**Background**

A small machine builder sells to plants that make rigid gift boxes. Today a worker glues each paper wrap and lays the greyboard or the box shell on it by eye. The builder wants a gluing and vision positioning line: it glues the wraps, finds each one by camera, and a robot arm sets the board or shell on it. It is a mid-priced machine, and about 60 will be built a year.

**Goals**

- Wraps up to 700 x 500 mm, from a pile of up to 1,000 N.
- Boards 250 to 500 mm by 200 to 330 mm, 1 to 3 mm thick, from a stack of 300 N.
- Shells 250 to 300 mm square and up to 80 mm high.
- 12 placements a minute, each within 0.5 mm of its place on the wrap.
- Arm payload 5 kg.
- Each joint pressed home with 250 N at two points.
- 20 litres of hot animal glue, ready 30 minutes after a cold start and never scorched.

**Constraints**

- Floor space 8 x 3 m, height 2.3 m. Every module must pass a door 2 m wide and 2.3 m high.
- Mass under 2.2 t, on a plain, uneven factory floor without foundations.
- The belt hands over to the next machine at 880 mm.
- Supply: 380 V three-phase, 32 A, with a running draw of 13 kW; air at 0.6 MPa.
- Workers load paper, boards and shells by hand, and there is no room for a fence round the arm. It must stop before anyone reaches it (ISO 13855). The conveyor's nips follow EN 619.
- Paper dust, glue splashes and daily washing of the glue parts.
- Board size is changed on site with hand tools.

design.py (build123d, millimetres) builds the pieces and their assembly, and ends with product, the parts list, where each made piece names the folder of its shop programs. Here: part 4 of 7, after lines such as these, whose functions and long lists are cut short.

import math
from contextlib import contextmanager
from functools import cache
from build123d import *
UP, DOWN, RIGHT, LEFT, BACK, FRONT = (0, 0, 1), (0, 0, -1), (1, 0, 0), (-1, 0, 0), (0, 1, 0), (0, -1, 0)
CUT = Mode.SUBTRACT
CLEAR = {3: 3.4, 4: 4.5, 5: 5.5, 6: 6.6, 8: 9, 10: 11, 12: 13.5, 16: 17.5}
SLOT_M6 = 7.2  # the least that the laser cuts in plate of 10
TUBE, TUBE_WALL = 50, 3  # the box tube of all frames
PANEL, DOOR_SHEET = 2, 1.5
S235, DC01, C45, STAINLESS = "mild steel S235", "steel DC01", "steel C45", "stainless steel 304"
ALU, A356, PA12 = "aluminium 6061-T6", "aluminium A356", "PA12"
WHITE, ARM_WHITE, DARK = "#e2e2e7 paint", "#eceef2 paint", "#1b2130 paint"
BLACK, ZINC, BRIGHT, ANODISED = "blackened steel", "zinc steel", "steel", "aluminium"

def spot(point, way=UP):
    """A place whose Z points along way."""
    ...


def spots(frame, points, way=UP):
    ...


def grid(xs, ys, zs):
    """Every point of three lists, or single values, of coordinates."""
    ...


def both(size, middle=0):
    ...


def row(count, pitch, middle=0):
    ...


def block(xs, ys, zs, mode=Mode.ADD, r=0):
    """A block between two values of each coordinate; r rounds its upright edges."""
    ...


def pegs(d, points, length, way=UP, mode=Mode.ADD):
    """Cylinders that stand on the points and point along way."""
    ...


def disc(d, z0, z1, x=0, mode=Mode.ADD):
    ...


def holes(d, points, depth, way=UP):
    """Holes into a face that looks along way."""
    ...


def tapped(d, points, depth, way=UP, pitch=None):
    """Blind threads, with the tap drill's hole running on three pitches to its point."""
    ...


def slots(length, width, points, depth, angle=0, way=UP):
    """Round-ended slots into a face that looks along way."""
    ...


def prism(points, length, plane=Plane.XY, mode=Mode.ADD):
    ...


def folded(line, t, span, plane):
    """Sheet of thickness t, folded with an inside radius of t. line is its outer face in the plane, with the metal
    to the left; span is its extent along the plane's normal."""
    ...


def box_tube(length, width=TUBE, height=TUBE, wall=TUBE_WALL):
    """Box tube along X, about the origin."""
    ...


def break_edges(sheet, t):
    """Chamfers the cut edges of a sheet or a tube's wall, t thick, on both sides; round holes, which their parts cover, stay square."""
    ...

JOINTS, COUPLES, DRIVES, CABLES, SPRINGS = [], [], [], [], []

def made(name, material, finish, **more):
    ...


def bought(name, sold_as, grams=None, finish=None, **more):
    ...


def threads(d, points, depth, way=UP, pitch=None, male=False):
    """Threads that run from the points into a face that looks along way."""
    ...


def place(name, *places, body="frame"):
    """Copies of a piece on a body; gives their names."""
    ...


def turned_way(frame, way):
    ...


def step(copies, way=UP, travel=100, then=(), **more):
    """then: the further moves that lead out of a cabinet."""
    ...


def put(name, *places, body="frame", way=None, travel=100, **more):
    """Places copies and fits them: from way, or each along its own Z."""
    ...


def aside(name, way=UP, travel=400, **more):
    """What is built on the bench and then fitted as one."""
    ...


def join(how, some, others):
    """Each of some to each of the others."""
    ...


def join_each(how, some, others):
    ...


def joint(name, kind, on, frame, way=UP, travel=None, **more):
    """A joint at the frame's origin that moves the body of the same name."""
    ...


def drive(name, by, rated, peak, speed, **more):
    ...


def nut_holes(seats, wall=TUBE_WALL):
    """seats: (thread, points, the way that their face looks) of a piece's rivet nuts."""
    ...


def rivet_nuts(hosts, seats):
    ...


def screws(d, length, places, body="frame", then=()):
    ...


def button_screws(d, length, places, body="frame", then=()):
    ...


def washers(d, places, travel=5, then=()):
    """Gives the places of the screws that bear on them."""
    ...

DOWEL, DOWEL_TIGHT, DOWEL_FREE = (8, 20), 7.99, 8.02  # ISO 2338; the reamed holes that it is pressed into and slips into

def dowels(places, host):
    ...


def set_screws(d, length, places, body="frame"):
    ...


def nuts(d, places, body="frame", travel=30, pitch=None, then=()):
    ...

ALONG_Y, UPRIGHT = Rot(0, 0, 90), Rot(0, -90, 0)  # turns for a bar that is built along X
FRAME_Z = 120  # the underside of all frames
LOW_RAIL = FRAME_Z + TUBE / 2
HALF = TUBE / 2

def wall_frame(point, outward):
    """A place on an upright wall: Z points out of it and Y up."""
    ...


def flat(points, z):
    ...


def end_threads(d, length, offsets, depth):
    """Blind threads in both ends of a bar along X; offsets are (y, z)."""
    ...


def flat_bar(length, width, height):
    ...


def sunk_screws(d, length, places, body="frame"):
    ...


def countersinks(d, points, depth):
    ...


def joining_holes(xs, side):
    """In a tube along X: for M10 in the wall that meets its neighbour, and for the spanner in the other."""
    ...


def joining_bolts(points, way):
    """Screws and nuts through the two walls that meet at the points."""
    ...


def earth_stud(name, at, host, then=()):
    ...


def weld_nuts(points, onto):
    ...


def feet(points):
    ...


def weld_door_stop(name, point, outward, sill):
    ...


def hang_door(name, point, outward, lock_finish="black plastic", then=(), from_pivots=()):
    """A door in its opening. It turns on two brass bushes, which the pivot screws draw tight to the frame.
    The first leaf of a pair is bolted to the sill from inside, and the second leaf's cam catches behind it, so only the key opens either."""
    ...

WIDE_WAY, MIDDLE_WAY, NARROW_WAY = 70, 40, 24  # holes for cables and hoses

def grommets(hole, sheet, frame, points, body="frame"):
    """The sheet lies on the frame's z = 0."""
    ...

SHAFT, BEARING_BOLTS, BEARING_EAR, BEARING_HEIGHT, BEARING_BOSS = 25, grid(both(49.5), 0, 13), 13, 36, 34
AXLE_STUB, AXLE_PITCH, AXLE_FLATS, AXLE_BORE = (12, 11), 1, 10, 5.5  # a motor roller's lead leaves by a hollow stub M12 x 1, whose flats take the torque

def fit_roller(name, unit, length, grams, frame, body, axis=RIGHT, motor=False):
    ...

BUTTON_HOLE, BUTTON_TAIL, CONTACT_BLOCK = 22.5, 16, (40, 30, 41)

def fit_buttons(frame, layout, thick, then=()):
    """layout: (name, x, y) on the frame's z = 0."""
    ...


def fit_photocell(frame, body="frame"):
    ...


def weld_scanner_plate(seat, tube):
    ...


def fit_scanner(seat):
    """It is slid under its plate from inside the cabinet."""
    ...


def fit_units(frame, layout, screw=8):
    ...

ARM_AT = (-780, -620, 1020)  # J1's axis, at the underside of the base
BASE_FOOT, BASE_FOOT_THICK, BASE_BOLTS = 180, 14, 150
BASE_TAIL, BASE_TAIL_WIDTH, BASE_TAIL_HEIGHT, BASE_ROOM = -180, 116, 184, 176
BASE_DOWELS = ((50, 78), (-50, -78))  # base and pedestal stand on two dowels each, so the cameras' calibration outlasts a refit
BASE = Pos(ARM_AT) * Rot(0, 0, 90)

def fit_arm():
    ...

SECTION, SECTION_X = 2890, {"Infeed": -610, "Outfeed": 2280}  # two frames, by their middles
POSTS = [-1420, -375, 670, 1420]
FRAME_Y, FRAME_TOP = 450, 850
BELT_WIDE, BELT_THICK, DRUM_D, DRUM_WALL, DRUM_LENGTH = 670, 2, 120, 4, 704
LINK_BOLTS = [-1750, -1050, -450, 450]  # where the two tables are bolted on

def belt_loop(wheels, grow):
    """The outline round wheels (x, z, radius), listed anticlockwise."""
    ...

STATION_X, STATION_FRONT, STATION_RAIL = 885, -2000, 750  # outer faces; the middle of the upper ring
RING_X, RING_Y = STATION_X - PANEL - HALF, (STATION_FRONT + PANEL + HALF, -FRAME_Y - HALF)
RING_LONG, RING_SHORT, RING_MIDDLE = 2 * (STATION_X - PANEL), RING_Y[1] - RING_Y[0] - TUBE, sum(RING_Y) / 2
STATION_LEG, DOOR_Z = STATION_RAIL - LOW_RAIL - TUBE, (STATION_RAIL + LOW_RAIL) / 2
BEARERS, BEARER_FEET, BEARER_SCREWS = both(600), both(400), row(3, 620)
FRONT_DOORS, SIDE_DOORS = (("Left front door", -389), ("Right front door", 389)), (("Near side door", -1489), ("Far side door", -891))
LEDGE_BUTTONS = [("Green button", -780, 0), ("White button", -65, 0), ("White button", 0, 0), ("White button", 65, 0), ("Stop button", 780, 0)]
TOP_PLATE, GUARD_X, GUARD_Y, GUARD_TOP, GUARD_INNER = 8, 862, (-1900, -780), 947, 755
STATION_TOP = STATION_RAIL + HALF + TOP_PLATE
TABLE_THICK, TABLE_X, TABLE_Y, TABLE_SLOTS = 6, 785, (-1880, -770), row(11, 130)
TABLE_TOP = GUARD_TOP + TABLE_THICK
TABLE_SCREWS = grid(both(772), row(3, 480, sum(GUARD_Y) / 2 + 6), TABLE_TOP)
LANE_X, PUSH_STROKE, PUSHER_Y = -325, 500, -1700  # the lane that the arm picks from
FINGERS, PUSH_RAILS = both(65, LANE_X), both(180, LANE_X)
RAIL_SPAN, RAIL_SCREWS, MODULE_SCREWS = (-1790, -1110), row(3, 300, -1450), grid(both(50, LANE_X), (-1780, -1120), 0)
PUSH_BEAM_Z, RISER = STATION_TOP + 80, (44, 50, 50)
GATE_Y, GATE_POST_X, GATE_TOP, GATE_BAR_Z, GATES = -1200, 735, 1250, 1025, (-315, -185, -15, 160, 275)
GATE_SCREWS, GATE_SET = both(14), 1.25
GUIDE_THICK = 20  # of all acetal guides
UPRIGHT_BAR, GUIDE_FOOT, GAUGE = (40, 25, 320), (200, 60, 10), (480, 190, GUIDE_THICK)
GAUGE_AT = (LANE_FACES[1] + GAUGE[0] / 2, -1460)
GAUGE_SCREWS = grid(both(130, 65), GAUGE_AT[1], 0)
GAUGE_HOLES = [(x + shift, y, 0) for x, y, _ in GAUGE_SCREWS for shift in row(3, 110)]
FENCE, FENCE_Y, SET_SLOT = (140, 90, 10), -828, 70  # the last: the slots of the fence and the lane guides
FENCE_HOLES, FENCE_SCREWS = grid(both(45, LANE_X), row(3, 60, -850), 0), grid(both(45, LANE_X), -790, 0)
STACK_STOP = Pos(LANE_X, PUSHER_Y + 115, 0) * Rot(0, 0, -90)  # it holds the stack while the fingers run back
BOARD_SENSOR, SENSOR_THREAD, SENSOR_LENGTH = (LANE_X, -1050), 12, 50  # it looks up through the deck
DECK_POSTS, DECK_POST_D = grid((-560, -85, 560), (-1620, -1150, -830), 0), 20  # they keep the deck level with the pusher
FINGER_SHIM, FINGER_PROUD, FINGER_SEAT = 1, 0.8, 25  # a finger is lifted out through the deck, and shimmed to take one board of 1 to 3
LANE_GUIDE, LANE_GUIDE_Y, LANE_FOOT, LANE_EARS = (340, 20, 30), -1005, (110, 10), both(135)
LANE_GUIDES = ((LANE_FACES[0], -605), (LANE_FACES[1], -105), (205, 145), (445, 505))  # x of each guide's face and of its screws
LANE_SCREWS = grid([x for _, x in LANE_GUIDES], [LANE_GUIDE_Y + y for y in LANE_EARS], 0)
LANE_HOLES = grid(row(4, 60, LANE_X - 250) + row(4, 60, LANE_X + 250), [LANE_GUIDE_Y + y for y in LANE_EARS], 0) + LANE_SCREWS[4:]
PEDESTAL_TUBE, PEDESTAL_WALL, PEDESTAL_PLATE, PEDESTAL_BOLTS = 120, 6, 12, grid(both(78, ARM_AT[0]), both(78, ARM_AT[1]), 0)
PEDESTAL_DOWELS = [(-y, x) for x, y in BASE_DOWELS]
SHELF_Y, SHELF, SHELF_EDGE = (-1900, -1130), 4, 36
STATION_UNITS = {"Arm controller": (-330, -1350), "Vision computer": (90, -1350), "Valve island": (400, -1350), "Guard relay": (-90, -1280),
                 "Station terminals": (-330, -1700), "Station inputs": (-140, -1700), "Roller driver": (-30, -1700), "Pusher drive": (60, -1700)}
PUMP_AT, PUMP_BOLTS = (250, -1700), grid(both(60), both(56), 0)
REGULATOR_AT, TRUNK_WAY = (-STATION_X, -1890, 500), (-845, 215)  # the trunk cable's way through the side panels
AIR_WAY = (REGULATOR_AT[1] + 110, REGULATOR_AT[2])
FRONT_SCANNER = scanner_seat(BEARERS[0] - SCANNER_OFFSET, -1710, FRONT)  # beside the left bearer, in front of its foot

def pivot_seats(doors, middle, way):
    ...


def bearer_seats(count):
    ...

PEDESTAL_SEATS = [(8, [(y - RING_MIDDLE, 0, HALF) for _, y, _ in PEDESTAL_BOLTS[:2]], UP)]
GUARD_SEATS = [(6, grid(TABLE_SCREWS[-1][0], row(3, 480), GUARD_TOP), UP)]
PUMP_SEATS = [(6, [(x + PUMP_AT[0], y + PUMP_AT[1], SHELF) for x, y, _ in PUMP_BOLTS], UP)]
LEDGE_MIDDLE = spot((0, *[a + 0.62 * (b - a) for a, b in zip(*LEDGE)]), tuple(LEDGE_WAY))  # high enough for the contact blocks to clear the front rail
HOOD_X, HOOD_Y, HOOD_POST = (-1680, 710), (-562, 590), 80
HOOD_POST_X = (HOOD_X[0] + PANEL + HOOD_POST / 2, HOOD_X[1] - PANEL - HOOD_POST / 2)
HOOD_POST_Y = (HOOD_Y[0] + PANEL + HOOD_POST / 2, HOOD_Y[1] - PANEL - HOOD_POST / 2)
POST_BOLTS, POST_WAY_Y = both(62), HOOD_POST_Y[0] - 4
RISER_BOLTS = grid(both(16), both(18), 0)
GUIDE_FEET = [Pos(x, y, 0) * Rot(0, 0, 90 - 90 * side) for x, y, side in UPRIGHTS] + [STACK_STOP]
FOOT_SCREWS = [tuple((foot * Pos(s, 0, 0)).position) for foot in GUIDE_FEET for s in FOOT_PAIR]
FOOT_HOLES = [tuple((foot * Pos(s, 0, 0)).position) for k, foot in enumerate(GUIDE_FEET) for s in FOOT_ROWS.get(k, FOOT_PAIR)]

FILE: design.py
@cache
def make_table_deck():
    with BuildPart() as deck:
        block(both(TABLE_X), TABLE_Y, (0, TABLE_THICK), r=5)
        slots(820, 20, grid(FINGERS, -1440, TABLE_THICK), TABLE_THICK, 90)
        slots(230, 20, grid([x for x in TABLE_SLOTS if x not in FINGERS], (-1735, -1010), TABLE_THICK), TABLE_THICK, 90)
        countersinks(6, flat(TABLE_SCREWS, TABLE_THICK), TABLE_THICK)
        holes(6, flat(FOOT_HOLES + GAUGE_HOLES + LANE_HOLES + FENCE_HOLES, TABLE_THICK), TABLE_THICK)
        holes(SENSOR_THREAD, [(*BOARD_SENSOR, TABLE_THICK)], TABLE_THICK)
        countersinks(6, flat(DECK_POSTS, TABLE_THICK), TABLE_THICK)
        holes(CLEAR[8], grid(both(GATE_POST_X), GATE_Y, TABLE_THICK), TABLE_THICK)
        break_edges(deck, TABLE_THICK)
    return deck.part


@cache
def make_guide_foot():
    length, width, thick = GUIDE_FOOT
    with BuildPart() as foot:  # the upright stands on the origin
        block((-UPRIGHT_BAR[0] / 2, length - UPRIGHT_BAR[0] / 2), both(width / 2), (0, thick), r=6)
        slots(120, SLOT_M6, [(95, 0, thick)], thick)
        with Locations(*spots(Pos(), grid(both(10), 0, 0), DOWN)):
            CounterSinkHole(CLEAR[6] / 2, 1.12 * 6, counter_sink_angle=90)
    return foot.part


@cache
def make_stack_guide():
    length, width, height = UPRIGHT_BAR
    with BuildPart() as upright:
        block(both(length / 2), both(width / 2), (0, height))
        tapped(6, grid(both(10), 0, 0), 13, DOWN)
    return upright.part


@cache
def make_back_gauge():
    with BuildPart() as gauge:
        block(both(GAUGE[0] / 2), both(GAUGE[1] / 2), (0, GAUGE[2]), r=10)
        slots(120, 7, [(x - GAUGE_AT[0], 0, GAUGE[2]) for x, _, _ in GAUGE_SCREWS], GAUGE[2])
    return gauge.part


@cache
def make_gate_post():
    with BuildPart() as post:
        block(both(12.5), both(12.5), (0, GATE_TOP - TABLE_TOP))
        tapped(8, [(0, 0, 0)], 18, DOWN)
        holes(CLEAR[6], grid(12.5, 0, (GATE_TOP - TABLE_TOP - 12, *both(10, GATE_BAR_Z - TABLE_TOP))), 25, RIGHT)
    return post.part


@cache
def make_gate_tie():
    with BuildPart() as tie:
        flat_bar(2 * GATE_POST_X - 25, 20, 20)
        end_threads(6, 2 * GATE_POST_X - 25, [(0, 0)], 13)
    return tie.part


@cache
def make_gate_bar():
    with BuildPart() as bar:
        flat_bar(2 * GATE_POST_X - 25, 20, 50)
        end_threads(6, 2 * GATE_POST_X - 25, [(0, z) for z in both(10)], 13)
        holes(6 + 2 * GATE_SET, grid(GATES, -10, GATE_SCREWS), 20, FRONT)
    return bar.part


@cache
def make_gate():
    """Set on the bar to let one board pass under it."""
    with BuildPart() as gate:
        prism([(-18, 2.5), (18, 2.5), (18, 320, 8), (-18, 320, 8)], 10)
        holes(6, grid(0, [GATE_BAR_Z - TABLE_TOP + z for z in GATE_SCREWS], 10), 10)
    return gate.part


@cache
def make_lane_guide():
    with BuildPart() as guide:
        flat_bar(*LANE_GUIDE)
        tapped(6, grid(both(100), 0, -LANE_GUIDE[2] / 2), 13, DOWN)
    return guide.part


@cache
def make_lane_foot():
    """The board runs along y = 0; each end has a lead-in."""
    (length, width, _), (reach, thick) = LANE_GUIDE, LANE_FOOT
    with BuildPart() as foot:
        prism([(30 - length / 2, 0), (length / 2 - 30, 0), (length / 2, 6), (length / 2, width), (-length / 2, width), (-length / 2, 6)], thick)
        for x in LANE_EARS:
            block(both(15, x), (width / 2, reach), (0, thick), r=6)
        slots(SET_SLOT, SLOT_M6, grid(LANE_EARS, 65, thick), thick, 90)
        with Locations(*spots(Pos(), grid(both(100), width / 2, 0), DOWN)):
            CounterSinkHole(CLEAR[6] / 2, 1.12 * 6, counter_sink_angle=90)
        break_edges(foot, thick)
    return foot.part


@cache
def make_board_fence():
    length, width, thick = FENCE
    with BuildPart() as fence:  # the board stops at y = 0
        block(both(length / 2), (0, width), (0, thick), r=4)
        slots(SET_SLOT, SLOT_M6, [(x - LANE_X, width / 2, thick) for x, _, _ in FENCE_SCREWS], thick, 90)
    return fence.part


PEDESTAL_HEIGHT = ARM_AT[2] - STATION_TOP - 2 * PEDESTAL_PLATE


@cache
def make_pedestal_tube():
    with BuildPart() as tube:
        box_tube(PEDESTAL_HEIGHT, PEDESTAL_TUBE, PEDESTAL_TUBE, PEDESTAL_WALL)
    return tube.part


@cache
def make_pedestal_plate(head):
    with BuildPart() as plate:
        block(both(98), both(98), (0, PEDESTAL_PLATE), r=12)
        if head:  # this tongue closes the base's tail from below
            block(both(BASE_TAIL_WIDTH / 2 + 2), (BASE_TAIL - 2, 0), (0, PEDESTAL_PLATE), r=8)
        disc(70, 0, PEDESTAL_PLATE, mode=CUT)
        holes(DOWEL_TIGHT if head else DOWEL_FREE, flat(PEDESTAL_DOWELS, PEDESTAL_PLATE), PEDESTAL_PLATE)
        reach = BASE_BOLTS / 2 if head else PEDESTAL_BOLTS[-1][0] - ARM_AT[0]
        holes(10 if head else CLEAR[8], grid(both(reach), both(reach), PEDESTAL_PLATE), PEDESTAL_PLATE)
    return plate.part


def weld_station():
    rings, bearers = [], []
    for z in (LOW_RAIL, STATION_RAIL):
        if rings:
            legs = put(made("Station leg", S235, WHITE), *[Pos(p) * UPRIGHT for p in grid(both(RING_X), RING_Y, DOOR_Z)], way=UP)
        front = put(made("Front rail", S235, WHITE), Pos(0, RING_Y[0], z))
        rear = put(made("Rear rail", S235, WHITE), Pos(0, RING_Y[1], z))
        if rings:
            arm_rails = put(made("Arm rail", S235, WHITE), *[Pos(x, RING_MIDDLE, z) * ALONG_Y for x, _, _ in PEDESTAL_BOLTS[::2]])
            join("weld", arm_rails[1:], front + rear)
            sides = arm_rails[:1] + put("Side rail", Pos(RING_X, RING_MIDDLE, z) * ALONG_Y)
        else:
            sides = put(made("Side rail", S235, WHITE), *[Pos(x, RING_MIDDLE, z) * ALONG_Y for x in both(RING_X)])
            weld_door_stop(FRONT_DOORS[0][0], (FRONT_DOORS[0][1], STATION_FRONT, DOOR_Z), FRONT, front)
            weld_door_stop(SIDE_DOORS[0][0], (STATION_X, SIDE_DOORS[0][1], DOOR_Z), RIGHT, sides[1:])
        bearers.append(put(made("Bearer", S235, WHITE), *[Pos(x, RING_MIDDLE, z) * ALONG_Y for x in BEARERS]))
        join("weld", sides + bearers[-1], front + rear)
        rings.append((front, rear, sides))
    for front, rear, _ in rings:
        join_each("weld", legs, (front + rear) * 2)
    panel = put(made("Front panel", DC01, WHITE), Pos(), way=(0, -0.7, 0.7))  # panels are stitch welded from the inside
    join("weld", panel, rings[0][0] + rings[1][0] + legs[::2])
    guards = []
    for k, (name, x, way) in enumerate((("Left panel", -STATION_X, LEFT), ("Right panel", STATION_X - PANEL, RIGHT))):
        side = put(made(name, DC01, WHITE), wall_frame((x, 0, 0), RIGHT), way=way)
        join("weld", side, legs[2 * k:2 * k + 2] + [rings[0][2][k], rings[1][2][k]])
        guards += side
    points = grid(BEARERS, [RING_MIDDLE + y for y in BEARER_FEET], FRAME_Z)
    weld_nuts(points, [bearer for bearer in bearers[0] for _ in BEARER_FEET])
    side_guards = put(made("Side guard", DC01, WHITE), *[Pos(0, sum(GUARD_Y) / 2 + 6, 0) * Rot(0, 0, turn) for turn in (180, 0)])
    join_each("weld", side_guards, guards)
    join("weld", put(made("Front guard", DC01, WHITE), Pos()), panel)
    earth_stud("Station", Pos(BEARERS[0], SHELF_Y[1] + 80, FRAME_Z + TUBE), bearers[0][:1])
    weld_scanner_plate(FRONT_SCANNER, bearers[0][:1])
    for (front, _, sides), under, count, way in zip(rings, bearers, (2, 3), (UP, DOWN)):
        rivet_nuts(front, pivot_seats(FRONT_DOORS, 0, way))
        rivet_nuts(sides[1:], pivot_seats(SIDE_DOORS, RING_MIDDLE, way))
        rivet_nuts(under, bearer_seats(count))
    rivet_nuts(arm_rails, PEDESTAL_SEATS)
    rivet_nuts(side_guards, GUARD_SEATS)
    feet(points)


def fit_pusher():
    top, carried = Pos(0, 0, STATION_TOP), Pos(LANE_X, PUSHER_Y, PUSH_BEAM_Z)
    for x in PUSH_RAILS:
        unit = "linear guide HGR20, 680 long, with one carriage"
        step(place(bought("Guide rail", unit, 1500, BRIGHT), top * Pos(x, 0, 0))
             + place(bought("Guide block", unit, 300, BRIGHT, threads=threads(5, flat(RISER_BOLTS, 30), 6)), top * Pos(x, PUSHER_Y, 0), body="pusher"))
    screws(5, 16, spots(top, grid(PUSH_RAILS, RAIL_SCREWS, 9)))
    unit = "belt-driven linear module, stroke 500, with a 400 W servo"
    module = step(place(bought("Pusher module", unit, 7500, ANODISED), top * Pos(LANE_X, 0, 0))
                  + place(bought("Pusher carriage", unit, 700, ANODISED, threads=threads(6, grid(both(28), both(30), 80), 14)), top * Pos(LANE_X, PUSHER_Y, 0), body="pusher"))
    screws(6, 20, spots(top, flat(MODULE_SCREWS, 8)))
    put(made("Riser", ALU, ANODISED), *[top * Pos(x, PUSHER_Y, 30) for x in PUSH_RAILS], body="pusher")
    put(made("Pusher beam", ALU, ANODISED), carried, body="pusher")
    screws(5, 65, spots(carried, [(x + side * 180, y, 10) for side in (-1, 1) for x, y, _ in RISER_BOLTS]), "pusher")
    screws(6, 20, spots(carried, grid(both(28), both(30), 10)), "pusher")
    joint("pusher", "slide", "frame", carried, BACK, (0, PUSH_STROKE))
    drive("pusher", module, 150, 400, 500)


def fit_barrel_sensor(point, thick):
    """It looks up through a table at the point, and a nut locks it from below."""
    name = bought("Board sensor", "capacitive sheet sensor M12 x 1, 24 V PNP, taught to none, one or two sheets", 25, "nickel", threads=threads(SENSOR_THREAD, [(0, 0, -0.5)], 40, pitch=1, male=True))
    put(name, Pos(point), way=DOWN, travel=20)
    nuts(SENSOR_THREAD, [Pos(0, 0, -thick) * spot(point, DOWN)], travel=SENSOR_LENGTH, pitch=1)


def fit_table():
    top = Pos(0, 0, TABLE_TOP)
    set_screws(6, 20, spots(Pos(0, 0, STATION_TOP + 12), DECK_POSTS))
    put(made("Deck post", S235, ZINC), *spots(Pos(0, 0, STATION_TOP), DECK_POSTS), travel=20)
    with aside("board table"):
        put(made("Table deck", S235, "#6c7288 paint"), Pos(0, 0, GUARD_TOP))
        fit_barrel_sensor((*BOARD_SENSOR, TABLE_TOP), TABLE_THICK)
        with aside("gate bridge"):
            put(made("Gate bar", S235, "black paint"), Pos(0, GATE_Y, GATE_BAR_Z))
            put(made("Gate post", S235, ZINC), top * Pos(-GATE_POST_X, GATE_Y, 0), way=LEFT)
            put(made("Gate tie", S235, ZINC), Pos(0, GATE_Y, GATE_TOP - 12))
            put("Gate post", top * Pos(GATE_POST_X, GATE_Y, 0), way=RIGHT)
            for side in (-1, 1):
                screws(6, 35, spots(Pos(), grid(side * (GATE_POST_X + 12.5), GATE_Y, (GATE_TOP - 12, *both(10, GATE_BAR_Z))), (side, 0, 0)))
            put(made("Gate", S235, BLACK), *[wall_frame((x, GATE_Y - 10, TABLE_TOP), FRONT) for x in GATES])
            screws(6, 30, washers(6, spots(Pos(0, GATE_Y, GATE_BAR_Z), grid(GATES, 10, GATE_SCREWS), BACK)))
        screws(8, 16, spots(Pos(), grid(both(GATE_POST_X), GATE_Y, GUARD_TOP), DOWN))
    sunk_screws(6, 20, spots(Pos(), TABLE_SCREWS))
    sunk_screws(6, 20, spots(top, DECK_POSTS))
    seats = [Pos(x, PUSHER_Y, PUSH_BEAM_Z + 10) * ALONG_Y for x in FINGERS]
    put(made("Finger shim", STAINLESS, "stainless steel"), *seats, body="pusher")
    put(made("Pusher finger", S235, BLACK), *[seat * Pos(0, 0, FINGER_SHIM) for seat in seats], body="pusher")
    put(bought("Screw M6x35", "ISO4762 M6x35"), *[at for seat in seats for at in spots(seat, grid(both(40), 0, FINGER_SHIM + FINGER_SEAT))], body="pusher")
    for k, foot in enumerate(top * at for at in GUIDE_FEET[:-1]):
        with aside(f"stack guide {k + 1}"):
            put(made("Guide foot", ALU, ANODISED), foot)
            put(made("Stack guide", ALU, "black paint"), foot * Pos(0, 0, GUIDE_FOOT[2]))
            sunk_screws(6, 20, spots(foot, grid(both(10), 0, 0), DOWN))
    put("Guide foot", top * STACK_STOP)
    put(made("Back gauge", "acetal (POM)", "#efeadb plastic"), top * Pos(*GAUGE_AT, 0))
    for k, (face, x) in enumerate(LANE_GUIDES):
        foot = top * Pos(face, LANE_GUIDE_Y, 0) * Rot(0, 0, 90 if x < face else -90)
        with aside(f"lane guide {k + 1}"):
            put(made("Lane foot", ALU, "black paint"), foot)
            put(made("Lane guide", ALU, "black paint"), foot * Pos(0, LANE_GUIDE[1] / 2, LANE_FOOT[1] + LANE_GUIDE[2] / 2))
            sunk_screws(6, 20, spots(foot, grid(both(100), LANE_GUIDE[1] / 2, 0), DOWN))
    screws(6, 20, washers(6, spots(top, flat(LANE_SCREWS, LANE_FOOT[1]))))
    put(made("Board fence", ALU, ANODISED), top * Pos(LANE_X, FENCE_Y, 0))
    screws(6, 20, washers(6, spots(top, flat(FENCE_SCREWS, FENCE[2]))))
    screws(6, 20, washers(6, spots(top, flat(FOOT_SCREWS, GUIDE_FOOT[2]))))
    screws(6, 30, washers(6, spots(top, flat(GAUGE_SCREWS, GAUGE[2]))))


def fit_station_cabinet():
    shelf = Pos(0, 0, LOW_RAIL + HALF + SHELF)
    rivet_nuts(put(made("Shelf", S235, ZINC), shelf * Pos(0, 0, -SHELF), way=UP, travel=20, then=[(0, 1500, 0)]), PUMP_SEATS)
    screws(6, 20, spots(shelf, grid(BEARERS, [RING_MIDDLE + y for y in BEARER_SCREWS[:2]], 0)))
    fit_units(shelf, STATION_UNITS)
    fit_scanner(FRONT_SCANNER)
    put(bought("Vacuum pump", "dry vane vacuum pump 380 V 550 W with filter", 17000, "grey paint"), shelf * Pos(*PUMP_AT, 0))
    screws(6, 20, spots(shelf * Pos(*PUMP_AT, 8), PUMP_BOLTS))
    grommets(WIDE_WAY, PANEL, wall_frame((-STATION_X, 0, 0), RIGHT), flat((TRUNK_WAY, AIR_WAY), 0))
    wall = wall_frame(REGULATOR_AT, LEFT)
    put(bought("Air regulator", "air filter regulator G3/8, 0.6 MPa, with pressure switch", 750, "#3a3a32 paint", threads=threads(5, grid(both(20), 0, 0), 12, DOWN)), wall)
    screws(5, 12, spots(wall, grid(both(20), 0, -PANEL), DOWN))
    put(made("Single label", ALU, "black paint"), *[LEDGE_MIDDLE * Pos(x, 0, 0) for _, x, _ in LEDGE_BUTTONS[::4]])
    put(made("Triple label", ALU, "black paint"), LEDGE_MIDDLE)
    fit_buttons(LEDGE_MIDDLE * Pos(0, 0, 1), LEDGE_BUTTONS, PANEL + 1, then=[(0, 300, 0), (0, 0, -200), (0, 1500, 0)])
    for name, x in FRONT_DOORS:
        hang_door(name, (x, STATION_FRONT, DOOR_Z), FRONT, "chrome")
    for name, y in SIDE_DOORS:
        hang_door(name, (STATION_X, y, DOOR_Z), RIGHT, "chrome", from_pivots=[(-100, 0, 0)])


def fit_station():
    top = Pos(0, 0, STATION_TOP)
    with aside("station", FRONT):
        weld_station()
        fit_station_cabinet()
        put(made("Top plate", S235, WHITE), top * Pos(0, 0, -TOP_PLATE), way=BACK, travel=1500)
        screws(6, 20, spots(top, grid(BEARERS, [RING_MIDDLE + y for y in BEARER_SCREWS], 0)))
    joining_bolts(grid(LINK_BOLTS[2:], -FRAME_Y, LOW_RAIL), FRONT)
    fit_pusher()
    fit_table()
    at = Pos(*ARM_AT[:2], STATION_TOP)
    dowels(spots(at, flat(PEDESTAL_DOWELS, -TOP_PLATE)), ["Top plate-1"])
    with aside("pedestal"):
        plates = put(made("Pedestal foot", S235, DARK), at)
        tube = put(made("Pedestal tube", S235, DARK), at * Pos(0, 0, PEDESTAL_PLATE + PEDESTAL_HEIGHT / 2) * UPRIGHT, way=UP)
        join("weld", tube, plates + put(made("Pedestal head", S235, DARK), at * Pos(0, 0, PEDESTAL_PLATE + PEDESTAL_HEIGHT)))
    screws(8, 35, spots(top, flat(PEDESTAL_BOLTS, PEDESTAL_PLATE)))


def mount_arm():
    dowels(spots(BASE, flat(BASE_DOWELS, -DOWEL[1] / 2)), ["Pedestal head-1"])
    fit_arm()
    for x in both(BASE_BOLTS / 2):
        screws(10, 35, spots(BASE, grid(x, both(BASE_BOLTS / 2), BASE_FOOT_THICK)), then=[Vector(turned_way(BASE, RIGHT)) * 2 * x])


# ================================================================ Shell table: a short belt that brings box shells to the arm

SHELL_X, SHELL_Y, SHELL_RAIL, SHELL_PLATE = (-1893, -STATION_X - 5), (-1318, -FRAME_Y), 835, 6
SHELL_MIDDLE, SHELL_TOP = (sum(SHELL_X) / 2, sum(SHELL_Y) / 2), SHELL_RAIL + HALF + SHELL_PLATE
SHELL_LONG, SHELL_SHORT, SHELL_LEG = SHELL_X[1] - SHELL_X[0], SHELL_Y[1] - SHELL_Y[0] - 2 * TUBE, SHELL_RAIL - LOW_RAIL - TUBE
SHELL_FEET, SHELL_BANDS, SHELL_BAND_DEPTH = both(385), ((FRAME_Z, 575), (595, 700)), 32
SHELL_BELT_X, SHELL_SPAN, SHELL_ROLLERS, SHELL_ROLLER_D, SHELL_ROLLER_Z = -1400, 680, (-1215, -660), 50, 850
SHELL_CHEEK, SHELL_CHEEK_Y = 3, (-1241, -634)  # the top's cut-out ends under 4 from the belt, where it runs in
SHELL_SCREWS = grid(both(SHELL_SPAN / 2 + 24, SHELL_BELT_X), both(250, sum(SHELL_ROLLERS) / 2), 0)
SHELL_BARS, SHELL_BAR_SCREWS, SHELL_GUIDES = (-1283, -595), both(390, SHELL_BELT_X), (-1715, -1380)
SHELL_BAR_HOLES = [SHELL_GUIDES[0], *row(16, 40, -1360)]  # guide and stops are moved along this row to suit a shell
# A jaw pushes each shell against the guide, while the belt holds it to the stop, so that the arm picks it from a known place
JAW_AT, JAW_STROKE, JAW_BODY, JAW_PAD, JAW_FOOT = (-1060, -790), 50, (100, 42, 17), (120, 30, 6), 20
JAW_SCREWS, JAW_PLATE, JAW_PAD_SCREWS = grid(both(13, 70), 0, -6), (-9, -1), both(15)
SHELL_STOP_BUTTON = ("Stop button", -1230, 780)  # beside the loader's left hand
SHELL_STOPS, SHELL_WAYS, SHELL_WAY_Y = (-1640, -1200), (-1790, -1000), -655  # the arm picks from the right lane; the left lies beyond its reach and holds shells in store
STOP_FACE, CELL_Y, CELL_POCKET, CELL_POCKET_R, CELL_WAY, CELL_WAY_Y = -95, -70, (36, 40, 14), 6, (32, 8), -47
CELL_POCKET_Y = STOP_FACE - CELL_POCKET_R + CELL_POCKET[1] / 2
SHELL_RAIL_SEATS, SHELL_TOP_SEATS = [(6, grid(both(460), 0, HALF), UP)], [(8, grid([HOOD_POST_X[0] + x for x in POST_BOLTS], HOOD_POST_Y[0], SHELL_PLATE), UP)]


@cache
def make_shell_rail(kind):
    with BuildPart() as rail:
        box_tube(SHELL_LONG)
        if kind == "sill":
            holes(CLEAR[16], grid(SHELL_FEET, 0, -HALF), TUBE_WALL, DOWN)
            joining_holes([x - SHELL_MIDDLE[0] for x in LINK_BOLTS[:2]], 1)
        else:
            nut_holes(SHELL_RAIL_SEATS)
            holes(CLEAR[10], grid([x - SHELL_MIDDLE[0] for x in SHELL_BAR_SCREWS], SHELL_BARS[0] - SHELL_Y[0] - HALF, HALF), TUBE_WALL)  # room for the screws of the front bar
    return rail.part


@cache
def make_shell_band(k):
    height = SHELL_BANDS[k][1] - SHELL_BANDS[k][0]
    with BuildPart() as band:
        folded([(0, height), (-SHELL_BAND_DEPTH + PANEL, height), (-SHELL_BAND_DEPTH + PANEL, 0), (0, 0)], PANEL, both(SHELL_LONG / 2), Plane.YZ)
        break_edges(band, PANEL)
    return band.part


@cache
def make_shell_front():
    with BuildPart() as sheet:
        block(both(SHELL_LONG / 2), (FRAME_Z, SHELL_TOP - SHELL_PLATE), (0, PANEL))
        block(both(SHELL_LONG / 2 - 60), (FRAME_Z + 70, 520), (0, PANEL), CUT, r=20)
        break_edges(sheet, PANEL)
    return sheet.part


@cache
def make_shell_side():
    with BuildPart() as sheet:
        front = SHELL_Y[0] - SHELL_BAND_DEPTH
        prism([(front, FRAME_Z), (SHELL_Y[1] - 15, FRAME_Z), (SHELL_Y[1] - 15, SHELL_TOP), (SHELL_Y[0] - PANEL, SHELL_TOP), (SHELL_Y[0] - PANEL, 730), (front, 700)], PANEL)
        holes(WIDE_WAY, [(*TRUNK_WAY, PANEL)], PANEL)
        holes(BUTTON_HOLE, [(*SHELL_STOP_BUTTON[1:], PANEL)], PANEL)
        break_edges(sheet, PANEL)
    return sheet.part


SHELL_TOP_SCREWS = grid(both(460, SHELL_MIDDLE[0]), (SHELL_Y[0] + HALF, SHELL_Y[1] - HALF), 0)

@cache
def make_shell_top():
    with BuildPart() as plate:
        block(SHELL_X, (SHELL_Y[0] - PANEL, SHELL_Y[1] - 2), (0, SHELL_PLATE), r=3)
        block(both(SHELL_SPAN / 2 + 14, SHELL_BELT_X), (SHELL_CHEEK_Y[0] - 3, SHELL_CHEEK_Y[1] + 3), (0, SHELL_PLATE), CUT, r=2)
        countersinks(6, flat(SHELL_TOP_SCREWS, SHELL_PLATE), SHELL_PLATE)
        holes(6, flat(SHELL_SCREWS, SHELL_PLATE) + grid(SHELL_BAR_SCREWS, SHELL_BARS, SHELL_PLATE), SHELL_PLATE)
        holes(4, [(JAW_AT[0] + x, JAW_AT[1], SHELL_PLATE) for x, _, _ in JAW_SCREWS], SHELL_PLATE)
        nut_holes(SHELL_TOP_SEATS, SHELL_PLATE)
        holes(NARROW_WAY, grid(SHELL_WAYS, SHELL_WAY_Y, SHELL_PLATE), SHELL_PLATE)
        break_edges(plate, SHELL_PLATE)
    return plate.part


@cache
def make_shell_cheek():
    """z = 0 on the top plate; the rollers end at x = 0. The motor roller's stub slides into the right cheek's open slot, and the belt pulls it home."""
    end, roller, axis = (SHELL_CHEEK_Y[1] - SHELL_CHEEK_Y[0]) / 2, (SHELL_ROLLERS[1] - SHELL_ROLLERS[0]) / 2, SHELL_ROLLER_Z - SHELL_TOP
    with BuildPart() as cheek:
        folded([(38, SHELL_CHEEK), (0, SHELL_CHEEK), (0, -45)], SHELL_CHEEK, both(end), Plane.XZ)
        holes(CLEAR[6], grid(24, both(250), SHELL_CHEEK), SHELL_CHEEK)
        slots(15, CLEAR[8], [(SHELL_CHEEK, -roller, axis)], SHELL_CHEEK, way=RIGHT)
        slots(2 * (end - roller + 8), AXLE_FLATS, [(SHELL_CHEEK, end, axis)], SHELL_CHEEK, way=RIGHT)
        break_edges(cheek, SHELL_CHEEK)
    return cheek.part


@cache
def make_shell_bed():
    with BuildPart() as bed:
        folded([(240, -40), (240, 0), (-240, 0), (-240, -40)], PANEL, both(SHELL_SPAN / 2), Plane.YZ)
    return bed.part


@cache
def make_shell_belt():
    wheels = [(y, 0, SHELL_ROLLER_D / 2) for y in SHELL_ROLLERS]
    with BuildPart() as belt:
        extrude(belt_loop(wheels, BELT_THICK), SHELL_SPAN / 2 - 15, both=True)
        extrude(belt_loop(wheels, 0.01), SHELL_SPAN / 2 - 15, both=True, mode=CUT)
    return belt.part


@cache
def make_shell_bar():
    with BuildPart() as bar:
        flat_bar(820, 25, 20)
        holes(CLEAR[6], grid(both(390), 0, 10), 20)
        holes(6, grid([x - SHELL_BELT_X for x in SHELL_BAR_HOLES], 0, 10), 20)
    return bar.part


@cache
def make_shell_guide():
    half = (SHELL_BARS[1] - SHELL_BARS[0]) / 2
    with BuildPart() as guide:
        prism([(-12, -half - 15), (12, -half - 15), (30, -half + 60), (30, half + 15), (-30, half + 15), (-30, -half + 60)], GUIDE_THICK)
        holes(CLEAR[6], grid(0, both(half), GUIDE_THICK), GUIDE_THICK)
    return guide.part


@cache
def make_shell_stop():
    width, length, depth = CELL_POCKET
    with BuildPart() as stop:
        prism([(-45, STOP_FACE, 6), (45, STOP_FACE, 6), (45, 14), (-45, 14)], GUIDE_THICK)
        holes(CLEAR[6], grid(both(20), 0, GUIDE_THICK), GUIDE_THICK)
        block(both(width / 2), both(length / 2, CELL_POCKET_Y), (0, depth), CUT, r=CELL_POCKET_R)
        slots(*CELL_WAY, [(0, CELL_WAY_Y, GUIDE_THICK)], GUIDE_THICK, 90)
        holes(3, grid(both(12.5), CELL_Y, GUIDE_THICK), GUIDE_THICK - depth)
    return stop.part


@cache
def make_jaw_cylinder():
    length, width, height = JAW_BODY
    with BuildPart() as body:
        block((0, length), both(width / 2), (0, height))
        holes(6.06, grid(0, both(9), height / 2), 20, LEFT)
        holes(10, grid(20, both(9), height / 2), JAW_STROKE + 10, LEFT)
        block(both(25, 70), both(20), (-JAW_FOOT, 0))
        holes(CLEAR[4], flat(JAW_SCREWS, height), height + JAW_FOOT)
        holes(7.5, flat(JAW_SCREWS, height), height - JAW_SCREWS[0][2])
    return body.part


@cache
def make_jaw_rods():
    (_, width, height), (front, back) = JAW_BODY, JAW_PLATE
    with BuildPart() as rods:
        block(JAW_PLATE, both(width / 2 - 1), (0.5, height - 0.5))
        pegs(6, grid(back, both(9), height / 2), JAW_STROKE + 20 - back, RIGHT)
        pegs(9.9, grid(JAW_STROKE + 20, both(9), height / 2), 10, RIGHT)
        holes(4, grid(front, JAW_PAD_SCREWS, height / 2), back - front, LEFT)
    return rods.part


@cache
def make_jaw_pad():
    length, height, thick = JAW_PAD
    with BuildPart() as pad:
        block(both(length / 2), both(height / 2), (0, thick))
        countersinks(4, grid(JAW_PAD_SCREWS, 0, thick), thick)
    return pad.part


JAW = Pos(*JAW_AT, SHELL_TOP + JAW_FOOT)


def fit_shell_jaw():
    unit, face = "twin-rod air cylinder 10 x 50 with foot, reed switches, on a regulator of 0.2 MPa", JAW * wall_frame((JAW_PLATE[0], 0, JAW_BODY[2] / 2), LEFT)
    cylinder = step(place(bought("Jaw cylinder", unit, 250, ANODISED), JAW)
                    + place(bought("Jaw rods", unit, 70, BRIGHT, threads=threads(4, grid(JAW_PLATE[0], JAW_PAD_SCREWS, JAW_BODY[2] / 2), 8, LEFT)), JAW, body="shell jaw"))
    put("Screw M4x20", *spots(JAW, JAW_SCREWS))
    put(made("Jaw pad", "acetal (POM)", "#efeadb plastic"), face, body="shell jaw", travel=20)
    sunk_screws(4, 12, spots(face, grid(JAW_PAD_SCREWS, 0, JAW_PAD[2])), "shell jaw")
    joint("shell jaw", "slide", "frame", JAW, LEFT, (0, JAW_STROKE))
    drive("shell jaw", cylinder, 30, 31, 200)


def fit_shell_table():
    (x, y), corners = SHELL_MIDDLE, (both(SHELL_LONG / 2 - HALF, SHELL_MIDDLE[0]), (SHELL_Y[0] + HALF, SHELL_Y[1] - HALF))
    with aside("shell table", FRONT):
        rings = []
        for name, z in (("Shell sill", LOW_RAIL), ("Shell rail", SHELL_RAIL)):
            if rings:
                legs = put(made("Shell leg", S235, WHITE), *[Pos(p) * UPRIGHT for p in grid(*corners, (LOW_RAIL + SHELL_RAIL) / 2)], way=UP)
            rings.append(put(made(name, S235, WHITE), *[Pos(x, v, z) for v in corners[1]]))
            join("weld", put(made("Shell tie", S235, WHITE), *[Pos(u, y, z) * ALONG_Y for u in corners[0]]), rings[-1])
        for rails in rings:
            join_each("weld", legs, rails * 2)
        front = put(made("Shell front", DC01, WHITE), wall_frame((x, SHELL_Y[0], 0), FRONT))
        join("weld", front, legs[::2])
        for k, name in enumerate(("Shell skirt", "Shell band")):
            join("weld", put(made(name, DC01, WHITE), Pos(x, SHELL_Y[0] - PANEL, SHELL_BANDS[k][0]), way=FRONT), front)
        join("weld", put(made("Shell side", DC01, WHITE), wall_frame((SHELL_X[0] - PANEL, 0, 0), RIGHT), way=LEFT), legs[:2])
        points = grid([x + s for s in SHELL_FEET], corners[1], FRAME_Z)
        weld_nuts(points, rings[0] * 2)
        rivet_nuts(rings[1], SHELL_RAIL_SEATS)
        name, y_button, z_button = SHELL_STOP_BUTTON
        fit_buttons(wall_frame((SHELL_X[0] - PANEL, y_button, z_button), LEFT), [(name, 0, 0)], PANEL)
        feet(points)
    joining_bolts(grid(LINK_BOLTS[:2], -FRAME_Y, LOW_RAIL), FRONT)
    top, middle = Pos(0, 0, SHELL_TOP), sum(SHELL_ROLLERS) / 2
    rivet_nuts(put(made("Shell top", S235, WHITE), top * Pos(0, 0, -SHELL_PLATE)), SHELL_TOP_SEATS)
    sunk_screws(6, 20, spots(top, SHELL_TOP_SCREWS))
    grommets(NARROW_WAY, SHELL_PLATE, top, grid(SHELL_WAYS, SHELL_WAY_Y, -SHELL_PLATE))
    grommets(WIDE_WAY, PANEL, wall_frame((SHELL_X[0] - PANEL, 0, 0), RIGHT), [(*TRUNK_WAY, 0)])
    with aside("shell belt"):
        bed = put(made("Shell bed", DC01, ZINC), Pos(SHELL_BELT_X, middle, SHELL_ROLLER_Z + SHELL_ROLLER_D / 2))
        for side in (-1, 1):
            join("weld", put(made("Shell cheek", S235, ZINC), top * Pos(SHELL_BELT_X + side * SHELL_SPAN / 2, middle, 0) * Rot(0, 0, 90 - 90 * side), way=(side, 0, 0)), bed)
        idler = fit_roller("Shell roller", "conveyor roller 50 x 660, tapped axle", SHELL_SPAN, (900, 1500), Pos(SHELL_BELT_X, SHELL_ROLLERS[0], SHELL_ROLLER_Z), "shell idler", LEFT)
        motor = fit_roller("Motor roller", "motor roller 50 x 660, 24 V 50 W, geared 30:1", SHELL_SPAN, (1900, 1500), Pos(SHELL_BELT_X, SHELL_ROLLERS[1], SHELL_ROLLER_Z), "shell belt", LEFT, motor=True)
        left, right = both(SHELL_SPAN / 2 + SHELL_CHEEK, SHELL_BELT_X)
        for face, rollers, way in ((left, SHELL_ROLLERS, LEFT), (right, SHELL_ROLLERS[0], RIGHT)):
            screws(8, 16, washers(8, spots(Pos(), grid(face, rollers, SHELL_ROLLER_Z), way)))
        nuts(AXLE_STUB[0], [spot((right, SHELL_ROLLERS[1], SHELL_ROLLER_Z), RIGHT)], pitch=AXLE_PITCH)
        belt = put(bought("Shell belt", "polyurethane conveyor belt 650 x 2, spliced endless", 1900, "#4a4d60 plastic", material="TPU"), Pos(SHELL_BELT_X, 0, SHELL_ROLLER_Z) * ALONG_Y, in_place="wound")
    button_screws(6, 16, spots(top, flat(SHELL_SCREWS, SHELL_CHEEK)))
    put(made("Shell bar", ALU, ANODISED), *[top * Pos(SHELL_BELT_X, v, 10) for v in SHELL_BARS])
    screws(6, 30, spots(top, grid(SHELL_BAR_SCREWS, SHELL_BARS, 20)))
    put(made("Shell guide", "acetal (POM)", "#efeadb plastic"), *[top * Pos(u, sum(SHELL_BARS) / 2, 20) for u in SHELL_GUIDES])
    for k, stop in enumerate(top * Pos(u, SHELL_BARS[1], 20) for u in SHELL_STOPS):
        with aside(f"shell stop {k + 1}"):
            put(made("Shell stop", "acetal (POM)", "black plastic"), stop)
            fit_photocell(stop * Pos(0, CELL_Y, CELL_POCKET[2]) * Rot(0, 180, 0))
    screws(6, 35, washers(6, spots(top * Pos(0, 0, 20 + GUIDE_THICK), grid(SHELL_GUIDES, SHELL_BARS, 0) + grid([u + s for u in SHELL_STOPS for s in both(20)], SHELL_BARS[1], 0))))
    COUPLES.append({"follows": "shell idler", "drive": "shell belt", "between": [idler[1], motor[1]], "belt": belt[0]})
    drive("shell belt", motor, 3.5, 8, 690)
    fit_shell_jaw()


# ================================================================ Hood and cameras

HOOD_TOP, HOOD_SHOULDER, HOOD_FASCIA, HOOD_CHAMFER, HOOD_RAIL_Z, HOOD_PLATE = 2065, 1965, 1900, 100, 1935, 8
HOOD_POST_TOP, HOOD_MIDDLE = HOOD_RAIL_Z + HALF, (sum(HOOD_X) / 2, sum(HOOD_Y) / 2)
HOOD_RAIL_Y = (HOOD_Y[0] + PANEL + HALF, HOOD_Y[1] - PANEL - HALF)
HOOD_FEET = {"Left hood post": SHELL_TOP + HOOD_PLATE, "Right hood post": STATION_TOP + HOOD_PLATE, "Rear hood post": FRAME_Z + HOOD_PLATE}
END_WINDOW, END_ARCH, HOOD_HEM = ((-470, 420), (1325, 1830)), ((-482, 420), 1155), 886
REAR_WINDOWS, REAR_WINDOW, PANE, PANE_LAP = row(3, 686, -520), (660, (1000, 1880)), 5, 9
CAMERA_BEAMS, CAMERA_DROP, CAMERA_Y = (-1410, -700), {"Long camera plate": 125, "Short camera plate": -60}, (0, 60)  # the low camera hangs beyond the quill's reach
CAMERA_BOLTS, CAMERA_PLATE_SCREWS = grid(0, (0, -40), 0), both(54)
LIGHT_Y, SHIELD_Y, SHIELD_X, SHIELD_DROP = both(300), 380, (-130, 170), 318


@cache
def make_hood_post(name):
    length = HOOD_POST_TOP - HOOD_FEET[name]
    with BuildPart() as post:
        box_tube(length, HOOD_POST, HOOD_POST)
    return post.part


@cache
def make_post_plate(rear):
    with BuildPart() as plate:
        block(both(48 if rear else 76), both(48 if rear else 46), (0, HOOD_PLATE), r=6)
        holes(CLEAR[16] if rear else 50, [(0, 0, HOOD_PLATE)], HOOD_PLATE)
        if not rear:
            holes(CLEAR[8], grid(POST_BOLTS, 0, HOOD_PLATE), HOOD_PLATE)
    return plate.part


def beam_seats(cameras, shield):
    hung = LIGHT_Y + [SHIELD_Y + 22, SHIELD_Y + 52] * shield
    return [(5, grid([y + s - HOOD_MIDDLE[1] for y in cameras for s in CAMERA_PLATE_SCREWS], -HALF, 0), FRONT), (5, grid([y - HOOD_MIDDLE[1] for y in hung], 0, -HALF), DOWN)]


@cache
def make_camera_beam():
    with BuildPart() as beam:  # X is the line's Y
        box_tube(HOOD_RAIL_Y[1] - HOOD_RAIL_Y[0] - TUBE)
        nut_holes(beam_seats(CAMERA_Y, True))
        holes(3, grid(both(12.5, -HOOD_MIDDLE[1]), HALF, 0), TUBE_WALL, BACK)
    return beam.part


def hood_section():
    (y0, y1), top = HOOD_Y, HOOD_TOP
    return [(y1, HOOD_SHOULDER), (y1 - HOOD_CHAMFER, top), (y0 + HOOD_CHAMFER, top), (y0, HOOD_SHOULDER)]


ROOF_LENGTH, ROOF_WIDTH = HOOD_X[1] - HOOD_X[0] - 2 * PANEL, 880


@cache
def make_fascia():
    """Half of a long edge of the roof, about the hood's middle."""
    half = (HOOD_Y[1] - HOOD_Y[0]) / 2
    with BuildPart() as fascia:
        folded([(half, HOOD_FASCIA), (half, HOOD_SHOULDER), (half - HOOD_CHAMFER, HOOD_TOP), (ROOF_WIDTH / 2, HOOD_TOP)], PANEL, both(ROOF_LENGTH / 4), Plane.YZ)  # two halves, welded and ground flush
        break_edges(fascia, PANEL)
    return fascia.part


@cache
def make_roof():
    with BuildPart() as roof:
        block(both(ROOF_LENGTH / 2), both(ROOF_WIDTH / 2), (0, PANEL))
    return roof.part


@cache
def make_hood_end():
    (front, back), arch = END_ARCH
    with BuildPart() as end:  # X is the line's Y, Y is height
        prism([*hood_section(), (HOOD_Y[0], HOOD_HEM), (front, HOOD_HEM), (front, arch, 60), (back, arch, 60), (back, HOOD_HEM), (HOOD_Y[1], HOOD_HEM)], PANEL)
        block(*END_WINDOW, (0, PANEL), CUT, r=20)
        break_edges(end, PANEL)
    return end.part


@cache
def make_hood_back():
    with BuildPart() as back:
        block((HOOD_X[0] + PANEL, HOOD_X[1] - PANEL), (HOOD_HEM - 16, HOOD_FASCIA - 0.5), (0, PANEL))
        for x in REAR_WINDOWS:
            block(both(REAR_WINDOW[0] / 2, x), REAR_WINDOW[1], (0, PANEL), CUT, r=10)
        break_edges(back, PANEL)
    return back.part


@cache
def make_pane(xs, zs):
    with BuildPart() as pane:
        block((xs[0] - PANE_LAP, xs[1] + PANE_LAP), (zs[0] - PANE_LAP, zs[1] + PANE_LAP), (0, PANE), r=5)
    return pane.part


@cache
def make_camera_plate(name):
    with BuildPart() as plate:  # the origin lies at the beam's middle height
        drop = CAMERA_DROP[name]
        low, high = min(-drop - 55, -30), max(-drop + 15, 30)
        prism([(-20, high), (-66, 15), (-66, -15), (-20, low), (20, low), (66, -15), (66, 15), (20, high)], 6)
        holes(CLEAR[5], grid(CAMERA_PLATE_SCREWS, 0, 6), 6)
        with Locations(*spots(Pos(0, -drop, 0), CAMERA_BOLTS, DOWN)):
            CounterSinkHole(CLEAR[4] / 2, 1.12 * 4, counter_sink_angle=90)
    return plate.part


@cache
def make_camera():
    """In its dust housing; Y is up and the lens looks down."""
    with BuildPart() as camera:
        block(both(42), (-100, 25), (0, 84), r=6)
        pegs(48, [(0, -100, 42)], 28, FRONT)  # C-mount lens
        holes(4, CAMERA_BOLTS, 10, DOWN)
    return camera.part


@cache
def make_light_bar():
    with BuildPart() as light:
        block(both(220), both(15), (0, 6))
        for side in (-1, 1):
            block((side * 14, side * 220), both(15), (-14, 0))
        holes(CLEAR[5], [(0, 0, 6)], 6)
    return light.part


@cache
def make_glare_shield():
    with BuildPart() as shield:
        folded([(70, 0), (0, 0), (-SHIELD_DROP, -SHIELD_DROP)], PANEL, SHIELD_X, Plane.YZ)
        holes(CLEAR[5], grid(0, (22, 52), 0), PANEL)
        break_edges(shield, PANEL)
    return shield.part


def fit_hood():
    with aside("hood", UP, 1500):
        posts = []
        for (x, y, _), name in zip(grid(HOOD_POST_X, HOOD_POST_Y, 0), ("Left hood post", "Rear hood post", "Right hood post", "Rear hood post")):
            rear, foot = name == "Rear hood post", HOOD_FEET[name]
            plate = put(made("Rear post plate" if rear else "Post plate", S235, WHITE), Pos(x, y, foot - HOOD_PLATE))
            posts += put(made(name, S235, WHITE), Pos(x, y, (foot + HOOD_POST_TOP) / 2) * UPRIGHT, way=UP)
            join("weld", plate, posts[-1:])
            if rear:
                weld_nuts([(x, y, FRAME_Z)], plate)
        rails = put(made("Hood rail", S235, WHITE), *[Pos(HOOD_MIDDLE[0], y, HOOD_RAIL_Z) for y in HOOD_RAIL_Y])
        join_each("weld", rails * 2, posts)
        join_each("weld", [t for t in put(made("Hood tie", S235, WHITE), *[Pos(x, HOOD_MIDDLE[1], HOOD_RAIL_Z) * ALONG_Y for x in HOOD_POST_X]) for _ in "ab"], posts)
        beams = put(made("Camera beam", S235, WHITE), *[Pos(x, HOOD_MIDDLE[1], HOOD_RAIL_Z) * ALONG_Y for x in CAMERA_BEAMS])
        join("weld", beams, rails)
        back = put(made("Hood back", DC01, WHITE), wall_frame((0, HOOD_Y[1], 0), FRONT), way=BACK)
        join("weld", back, posts[1::2])
        fascias = []
        for x in both(ROOF_LENGTH / 4):
            fascias += put(made("Fascia", DC01, WHITE), *[Pos(*HOOD_MIDDLE, 0) * Rot(0, 0, turn) * Pos(x, 0, 0) for turn in (180, 0)])
        join_each("weld", fascias, rails * 2)
        join("weld", put(made("Roof", DC01, WHITE), Pos(*HOOD_MIDDLE, HOOD_TOP - PANEL)), fascias)  # the seams are ground flush
        ends = [put(made("Hood end", DC01, WHITE), wall_frame((x, 0, 0), RIGHT), way=way)[0] for x, way in ((HOOD_X[0], LEFT), (HOOD_X[1] - PANEL, RIGHT))]
        join_each("weld", [end for end in ends for _ in "ab"], posts)
        for end, x, way in zip(ends, (HOOD_X[0] + PANEL, HOOD_X[1] - PANEL - PANE), (RIGHT, LEFT)):  # panes lie in a bed of elastic glue, drawn with no thickness
            join("glue", put(made("End pane", "acrylic", "#0c0c0e plastic"), wall_frame((x, 0, 0), RIGHT), way=way), [end])
        join("glue", put(made("Rear pane", "acrylic", "#0c0c0e plastic"), *[wall_frame((x, HOOD_Y[1] + PANE, 0), FRONT) for x in REAR_WINDOWS], way=BACK), back)
        for k, beam in enumerate(beams):
            rivet_nuts([beam], beam_seats(CAMERA_Y[k:k + 1], not k))
        fit_photocell(wall_frame((CAMERA_BEAMS[0] - HALF, 0, HOOD_RAIL_Z), LEFT))
        under = Pos(0, 0, HOOD_RAIL_Z - HALF)
        put(bought("Light bar", "LED bar light 440, 24 V 18 W", 420, "black paint"), *spots(under, grid(CAMERA_BEAMS, LIGHT_Y, -6)), way=DOWN)
        screws(5, 16, spots(under, grid(CAMERA_BEAMS, LIGHT_Y, -6), DOWN))
        for x, y, (name, drop) in zip(CAMERA_BEAMS, CAMERA_Y, CAMERA_DROP.items()):
            face = wall_frame((x + HALF, y, HOOD_RAIL_Z), RIGHT)
            with aside(name, RIGHT, 60, then=[(0, 0, -400)]):
                put(made(name, ALU, ANODISED), face)
                put(bought("Camera", "camera 6 megapixels, PoE, C-mount lens, in a dust housing", 650, "#d4d2dc paint", threads=threads(4, CAMERA_BOLTS, 10, DOWN)), face * Pos(0, -drop, 6))
                sunk_screws(4, 12, spots(face * Pos(0, -drop, 0), CAMERA_BOLTS, DOWN))
            screws(5, 16, spots(face, grid(CAMERA_PLATE_SCREWS, 0, 6)))
        put(made("Glare shield", DC01, "#2c3244 paint"), under * Pos(CAMERA_BEAMS[0], SHIELD_Y, 0), way=DOWN)
        screws(5, 12, spots(under, grid(CAMERA_BEAMS[0], (SHIELD_Y + 22, SHIELD_Y + 52), -PANEL), DOWN))
        feet(grid(HOOD_POST_X, HOOD_POST_Y[1], FRAME_Z))
    for x, z, length in zip(HOOD_POST_X, HOOD_FEET.values(), (25, 16)):
        screws(8, length, spots(Pos(), grid([x + s for s in POST_BOLTS], HOOD_POST_Y[0], z)), then=[(0, 0, 520), (0, -700, 0)])


# ================================================================ Sheet feeder and gluer

GLUER_Y, SIDE_PLATE, GLUER_X, GLUER_TOP, GLUER_FOOT = 500, 20, (-3400, -2400), 1105, FRAME_Z + TUBE
GLUER_TIES, TIE_BARS, TIE_BAR_D = (-3340, -2450), ((-3350, 400), (-2450, 660)), 40
# The rollers are ground between centres after welding, to 0.02 of run-out. NIP is the gap that meters the film
GLUE_D, GLUE_WALL, GLUE_LENGTH, NIP = 100, 5, 680, 0.12
# The pressure roller's rubber cover pinches a wrap of 0.1 to 0.3; it is shorter than the others, so that no glue runs onto it
PINCH_D, PINCH_CORE, PINCH_WALL, PINCH_LENGTH, PAPER_GAP = 50, 40, 3, 630, 0.08
COAT_AT, METER_ANGLE = (-2480, 962), 150
METER_AT = tuple(round(a + b, 2) for a, b in zip(COAT_AT, polar(GLUE_D + NIP, METER_ANGLE)))
PINCH_AT = (COAT_AT[0], COAT_AT[1] - (GLUE_D + PINCH_D) / 2 - PAPER_GAP)
# The metering roller hangs in two levers. Springs lift them against the knobs, so the film can be set both ways while it runs
LEVER_THICK, LEVER_HALF, LEVER_PIVOT, LEVER_PIVOT_D, PIVOT_SHOULDER = 12, 18, (80, 16), 12, 22
LEVER_PLAY = PIVOT_SHOULDER - SIDE_PLATE  # room for a rolled plate's scatter in thickness
LEVER_Y, PIVOT_AT = GLUER_Y - LEVER_PLAY, (METER_AT[0] + LEVER_PIVOT[0], METER_AT[1] + LEVER_PIVOT[1])
FILM_SPRING = {"wire": 2, "outer": 12, "active_coils": 8, "free_length": 37, "fitted_length": 28}  # 180 N as fitted
SPRING_BLOCK, SPRING_X, SPRING_Y = (36, 20, 20), METER_AT[0] - 85, LEVER_Y - LEVER_THICK / 2
SPRING_SEAT = METER_AT[1] - LEVER_HALF - FILM_SPRING["fitted_length"]
BLOCKS = [(SPRING_X, SPRING_SEAT), (PINCH_AT[0], PINCH_AT[1] - BEARING_BOSS - 20)]  # under the lever, and under the pressure roller's bearing
BLOCK_SCREWS = [(x + u, z - SPRING_BLOCK[2] / 2) for x, z in BLOCKS for u in both(11)]
GEAR_MODULE, GEAR_Y, GEAR_FACE, GEAR_HUB, GEAR_HUB_D, BACKLASH = 2, GLUER_Y + SIDE_PLATE + 3, 18, 14, 44, 0.1
WORM_Y, WORM_WIDTH, TORQUE_ARM = GEAR_Y + GEAR_FACE + GEAR_HUB + 3, 92, (-2660, 900)
GEAR_KEY, WORM_KEY = (GEAR_Y + 16, 28), (WORM_Y + 46, 63)
JOURNAL_START = 200
JOURNALS = {"Plain journal": (GLUER_Y - 2, ()), "Keyed journal": (WORM_Y - 3, (GEAR_KEY,)), "Driven journal": (WORM_Y + WORM_WIDTH, (GEAR_KEY, WORM_KEY))}
FINGER_BAR, FINGER_BAR_D, STRIPPERS = (-2428, 1040), 20, row(8, 82)
BLADE, BLADE_FREE, BLADE_BEVEL = (40, 10, 0.5), 26, 15  # a sprung pick on each stripper
BLADE_PLACE = Pos(*polar(GLUE_D / 2 - 0.25, -72)) * Rot(0, 0, 6)  # its point, from the roller's axis: it is bent by 0.25 as it rides on the roller
PIPE_AT, PIPE_D, PIPE_WALL, DAM_THICK = (-2500, 1072), 22, 2, 12
DAMS, DAM_PLAY, DAM_TIP, OVERFLOW, LEVEL_CELL = both((GLUE_LENGTH - DAM_THICK) / 2), 0.1, 9, (11, 28), (-8, -22)
PIPE_INLET, PIPE_OUTLET = -300, 4  # where the hose comes in, and the size of the outlets
NIPPLES, NIPPLE_WALL = {"Inlet nipple": (16, 20), "Drain nipple": (25, 18)}, 1.5  # hoses are clipped and cocks are pressed on them
COCK_D, COCK_SOCKET, COCK_LENGTH, COCK_PLUG = NIPPLES["Inlet nipple"][0], 10, 42, 21
INFEED_BAR, INFEED_X, INFEED_SHEET, PAPER_Z, INFEED_RAMP = (-2574, 740), -2587, 3, 909, (40, 10)
INFEED_WIDTH, INFEED_NECK = 624, 880  # above the neck the table is narrower than the dams, so their overflow falls past it into the trough
NOZZLES, RETARD_PADS, SHEET_SENSOR = grid(INFEED_X + INFEED_SHEET, both(150), 886), both(110), (-2526, 0, PAPER_Z)
TROUGH, TROUGH_AT, DRAIN, TROUGH_BAR, HEATING_MAT = (124, 800, 48), (-2498, 790), (0, -300), (100, 12), (540, 2)
TROUGH_FLOOR, TROUGH_SCREWS = TROUGH_AT[1] + HEATING_MAT[1], both(36)
PILE_X, PILE_TABLE, PILE_Z, PILE_TRAVEL, PILE_RODS = -2992, (800, 800, 8), 792, (-200, 100), both(190)
LIFT_DECK, LIFT_DECK_Z = (200, 20), 440
HEAD_BEAM, HEAD_BEAM_AT, HEAD_Y, HEAD_X_AT = (60, 30), (-2820, 1090), 100, -2650
ADVANCE, LIFT_STROKE, LIFT_OUT, LIFT_Z, LIFT_SHEET, STEM_D, SUCKERS = 125, 25, 70, 1296, 4, 18, row(4, 150)
GEAR_COVER, GEAR_COVER_AT, COVER_POST_D, COVER_POSTS = (450, 560, 165), (-2625, 830), 20, ((-2790, 620), (-2790, 1020), (-2450, 740))
DESK_BOLTS, GAP_X = grid((-2980, -2620), 0, (300, 580)), METER_AT[0] - 52
FEEDER_VALVES, MOTOR_WAY, DESK_WAY = (-2780, 660), (-2740, 590), (-2780, 340)
MOTOR_CABLE, MAINS_CABLE = 9, 16
LINK_LENGTH = SECTION_X["Infeed"] + POSTS[0] - GLUER_TIES[0] + 50
LINK_SCREWS = (*GLUER_TIES, SECTION_X["Infeed"] + POSTS[0])
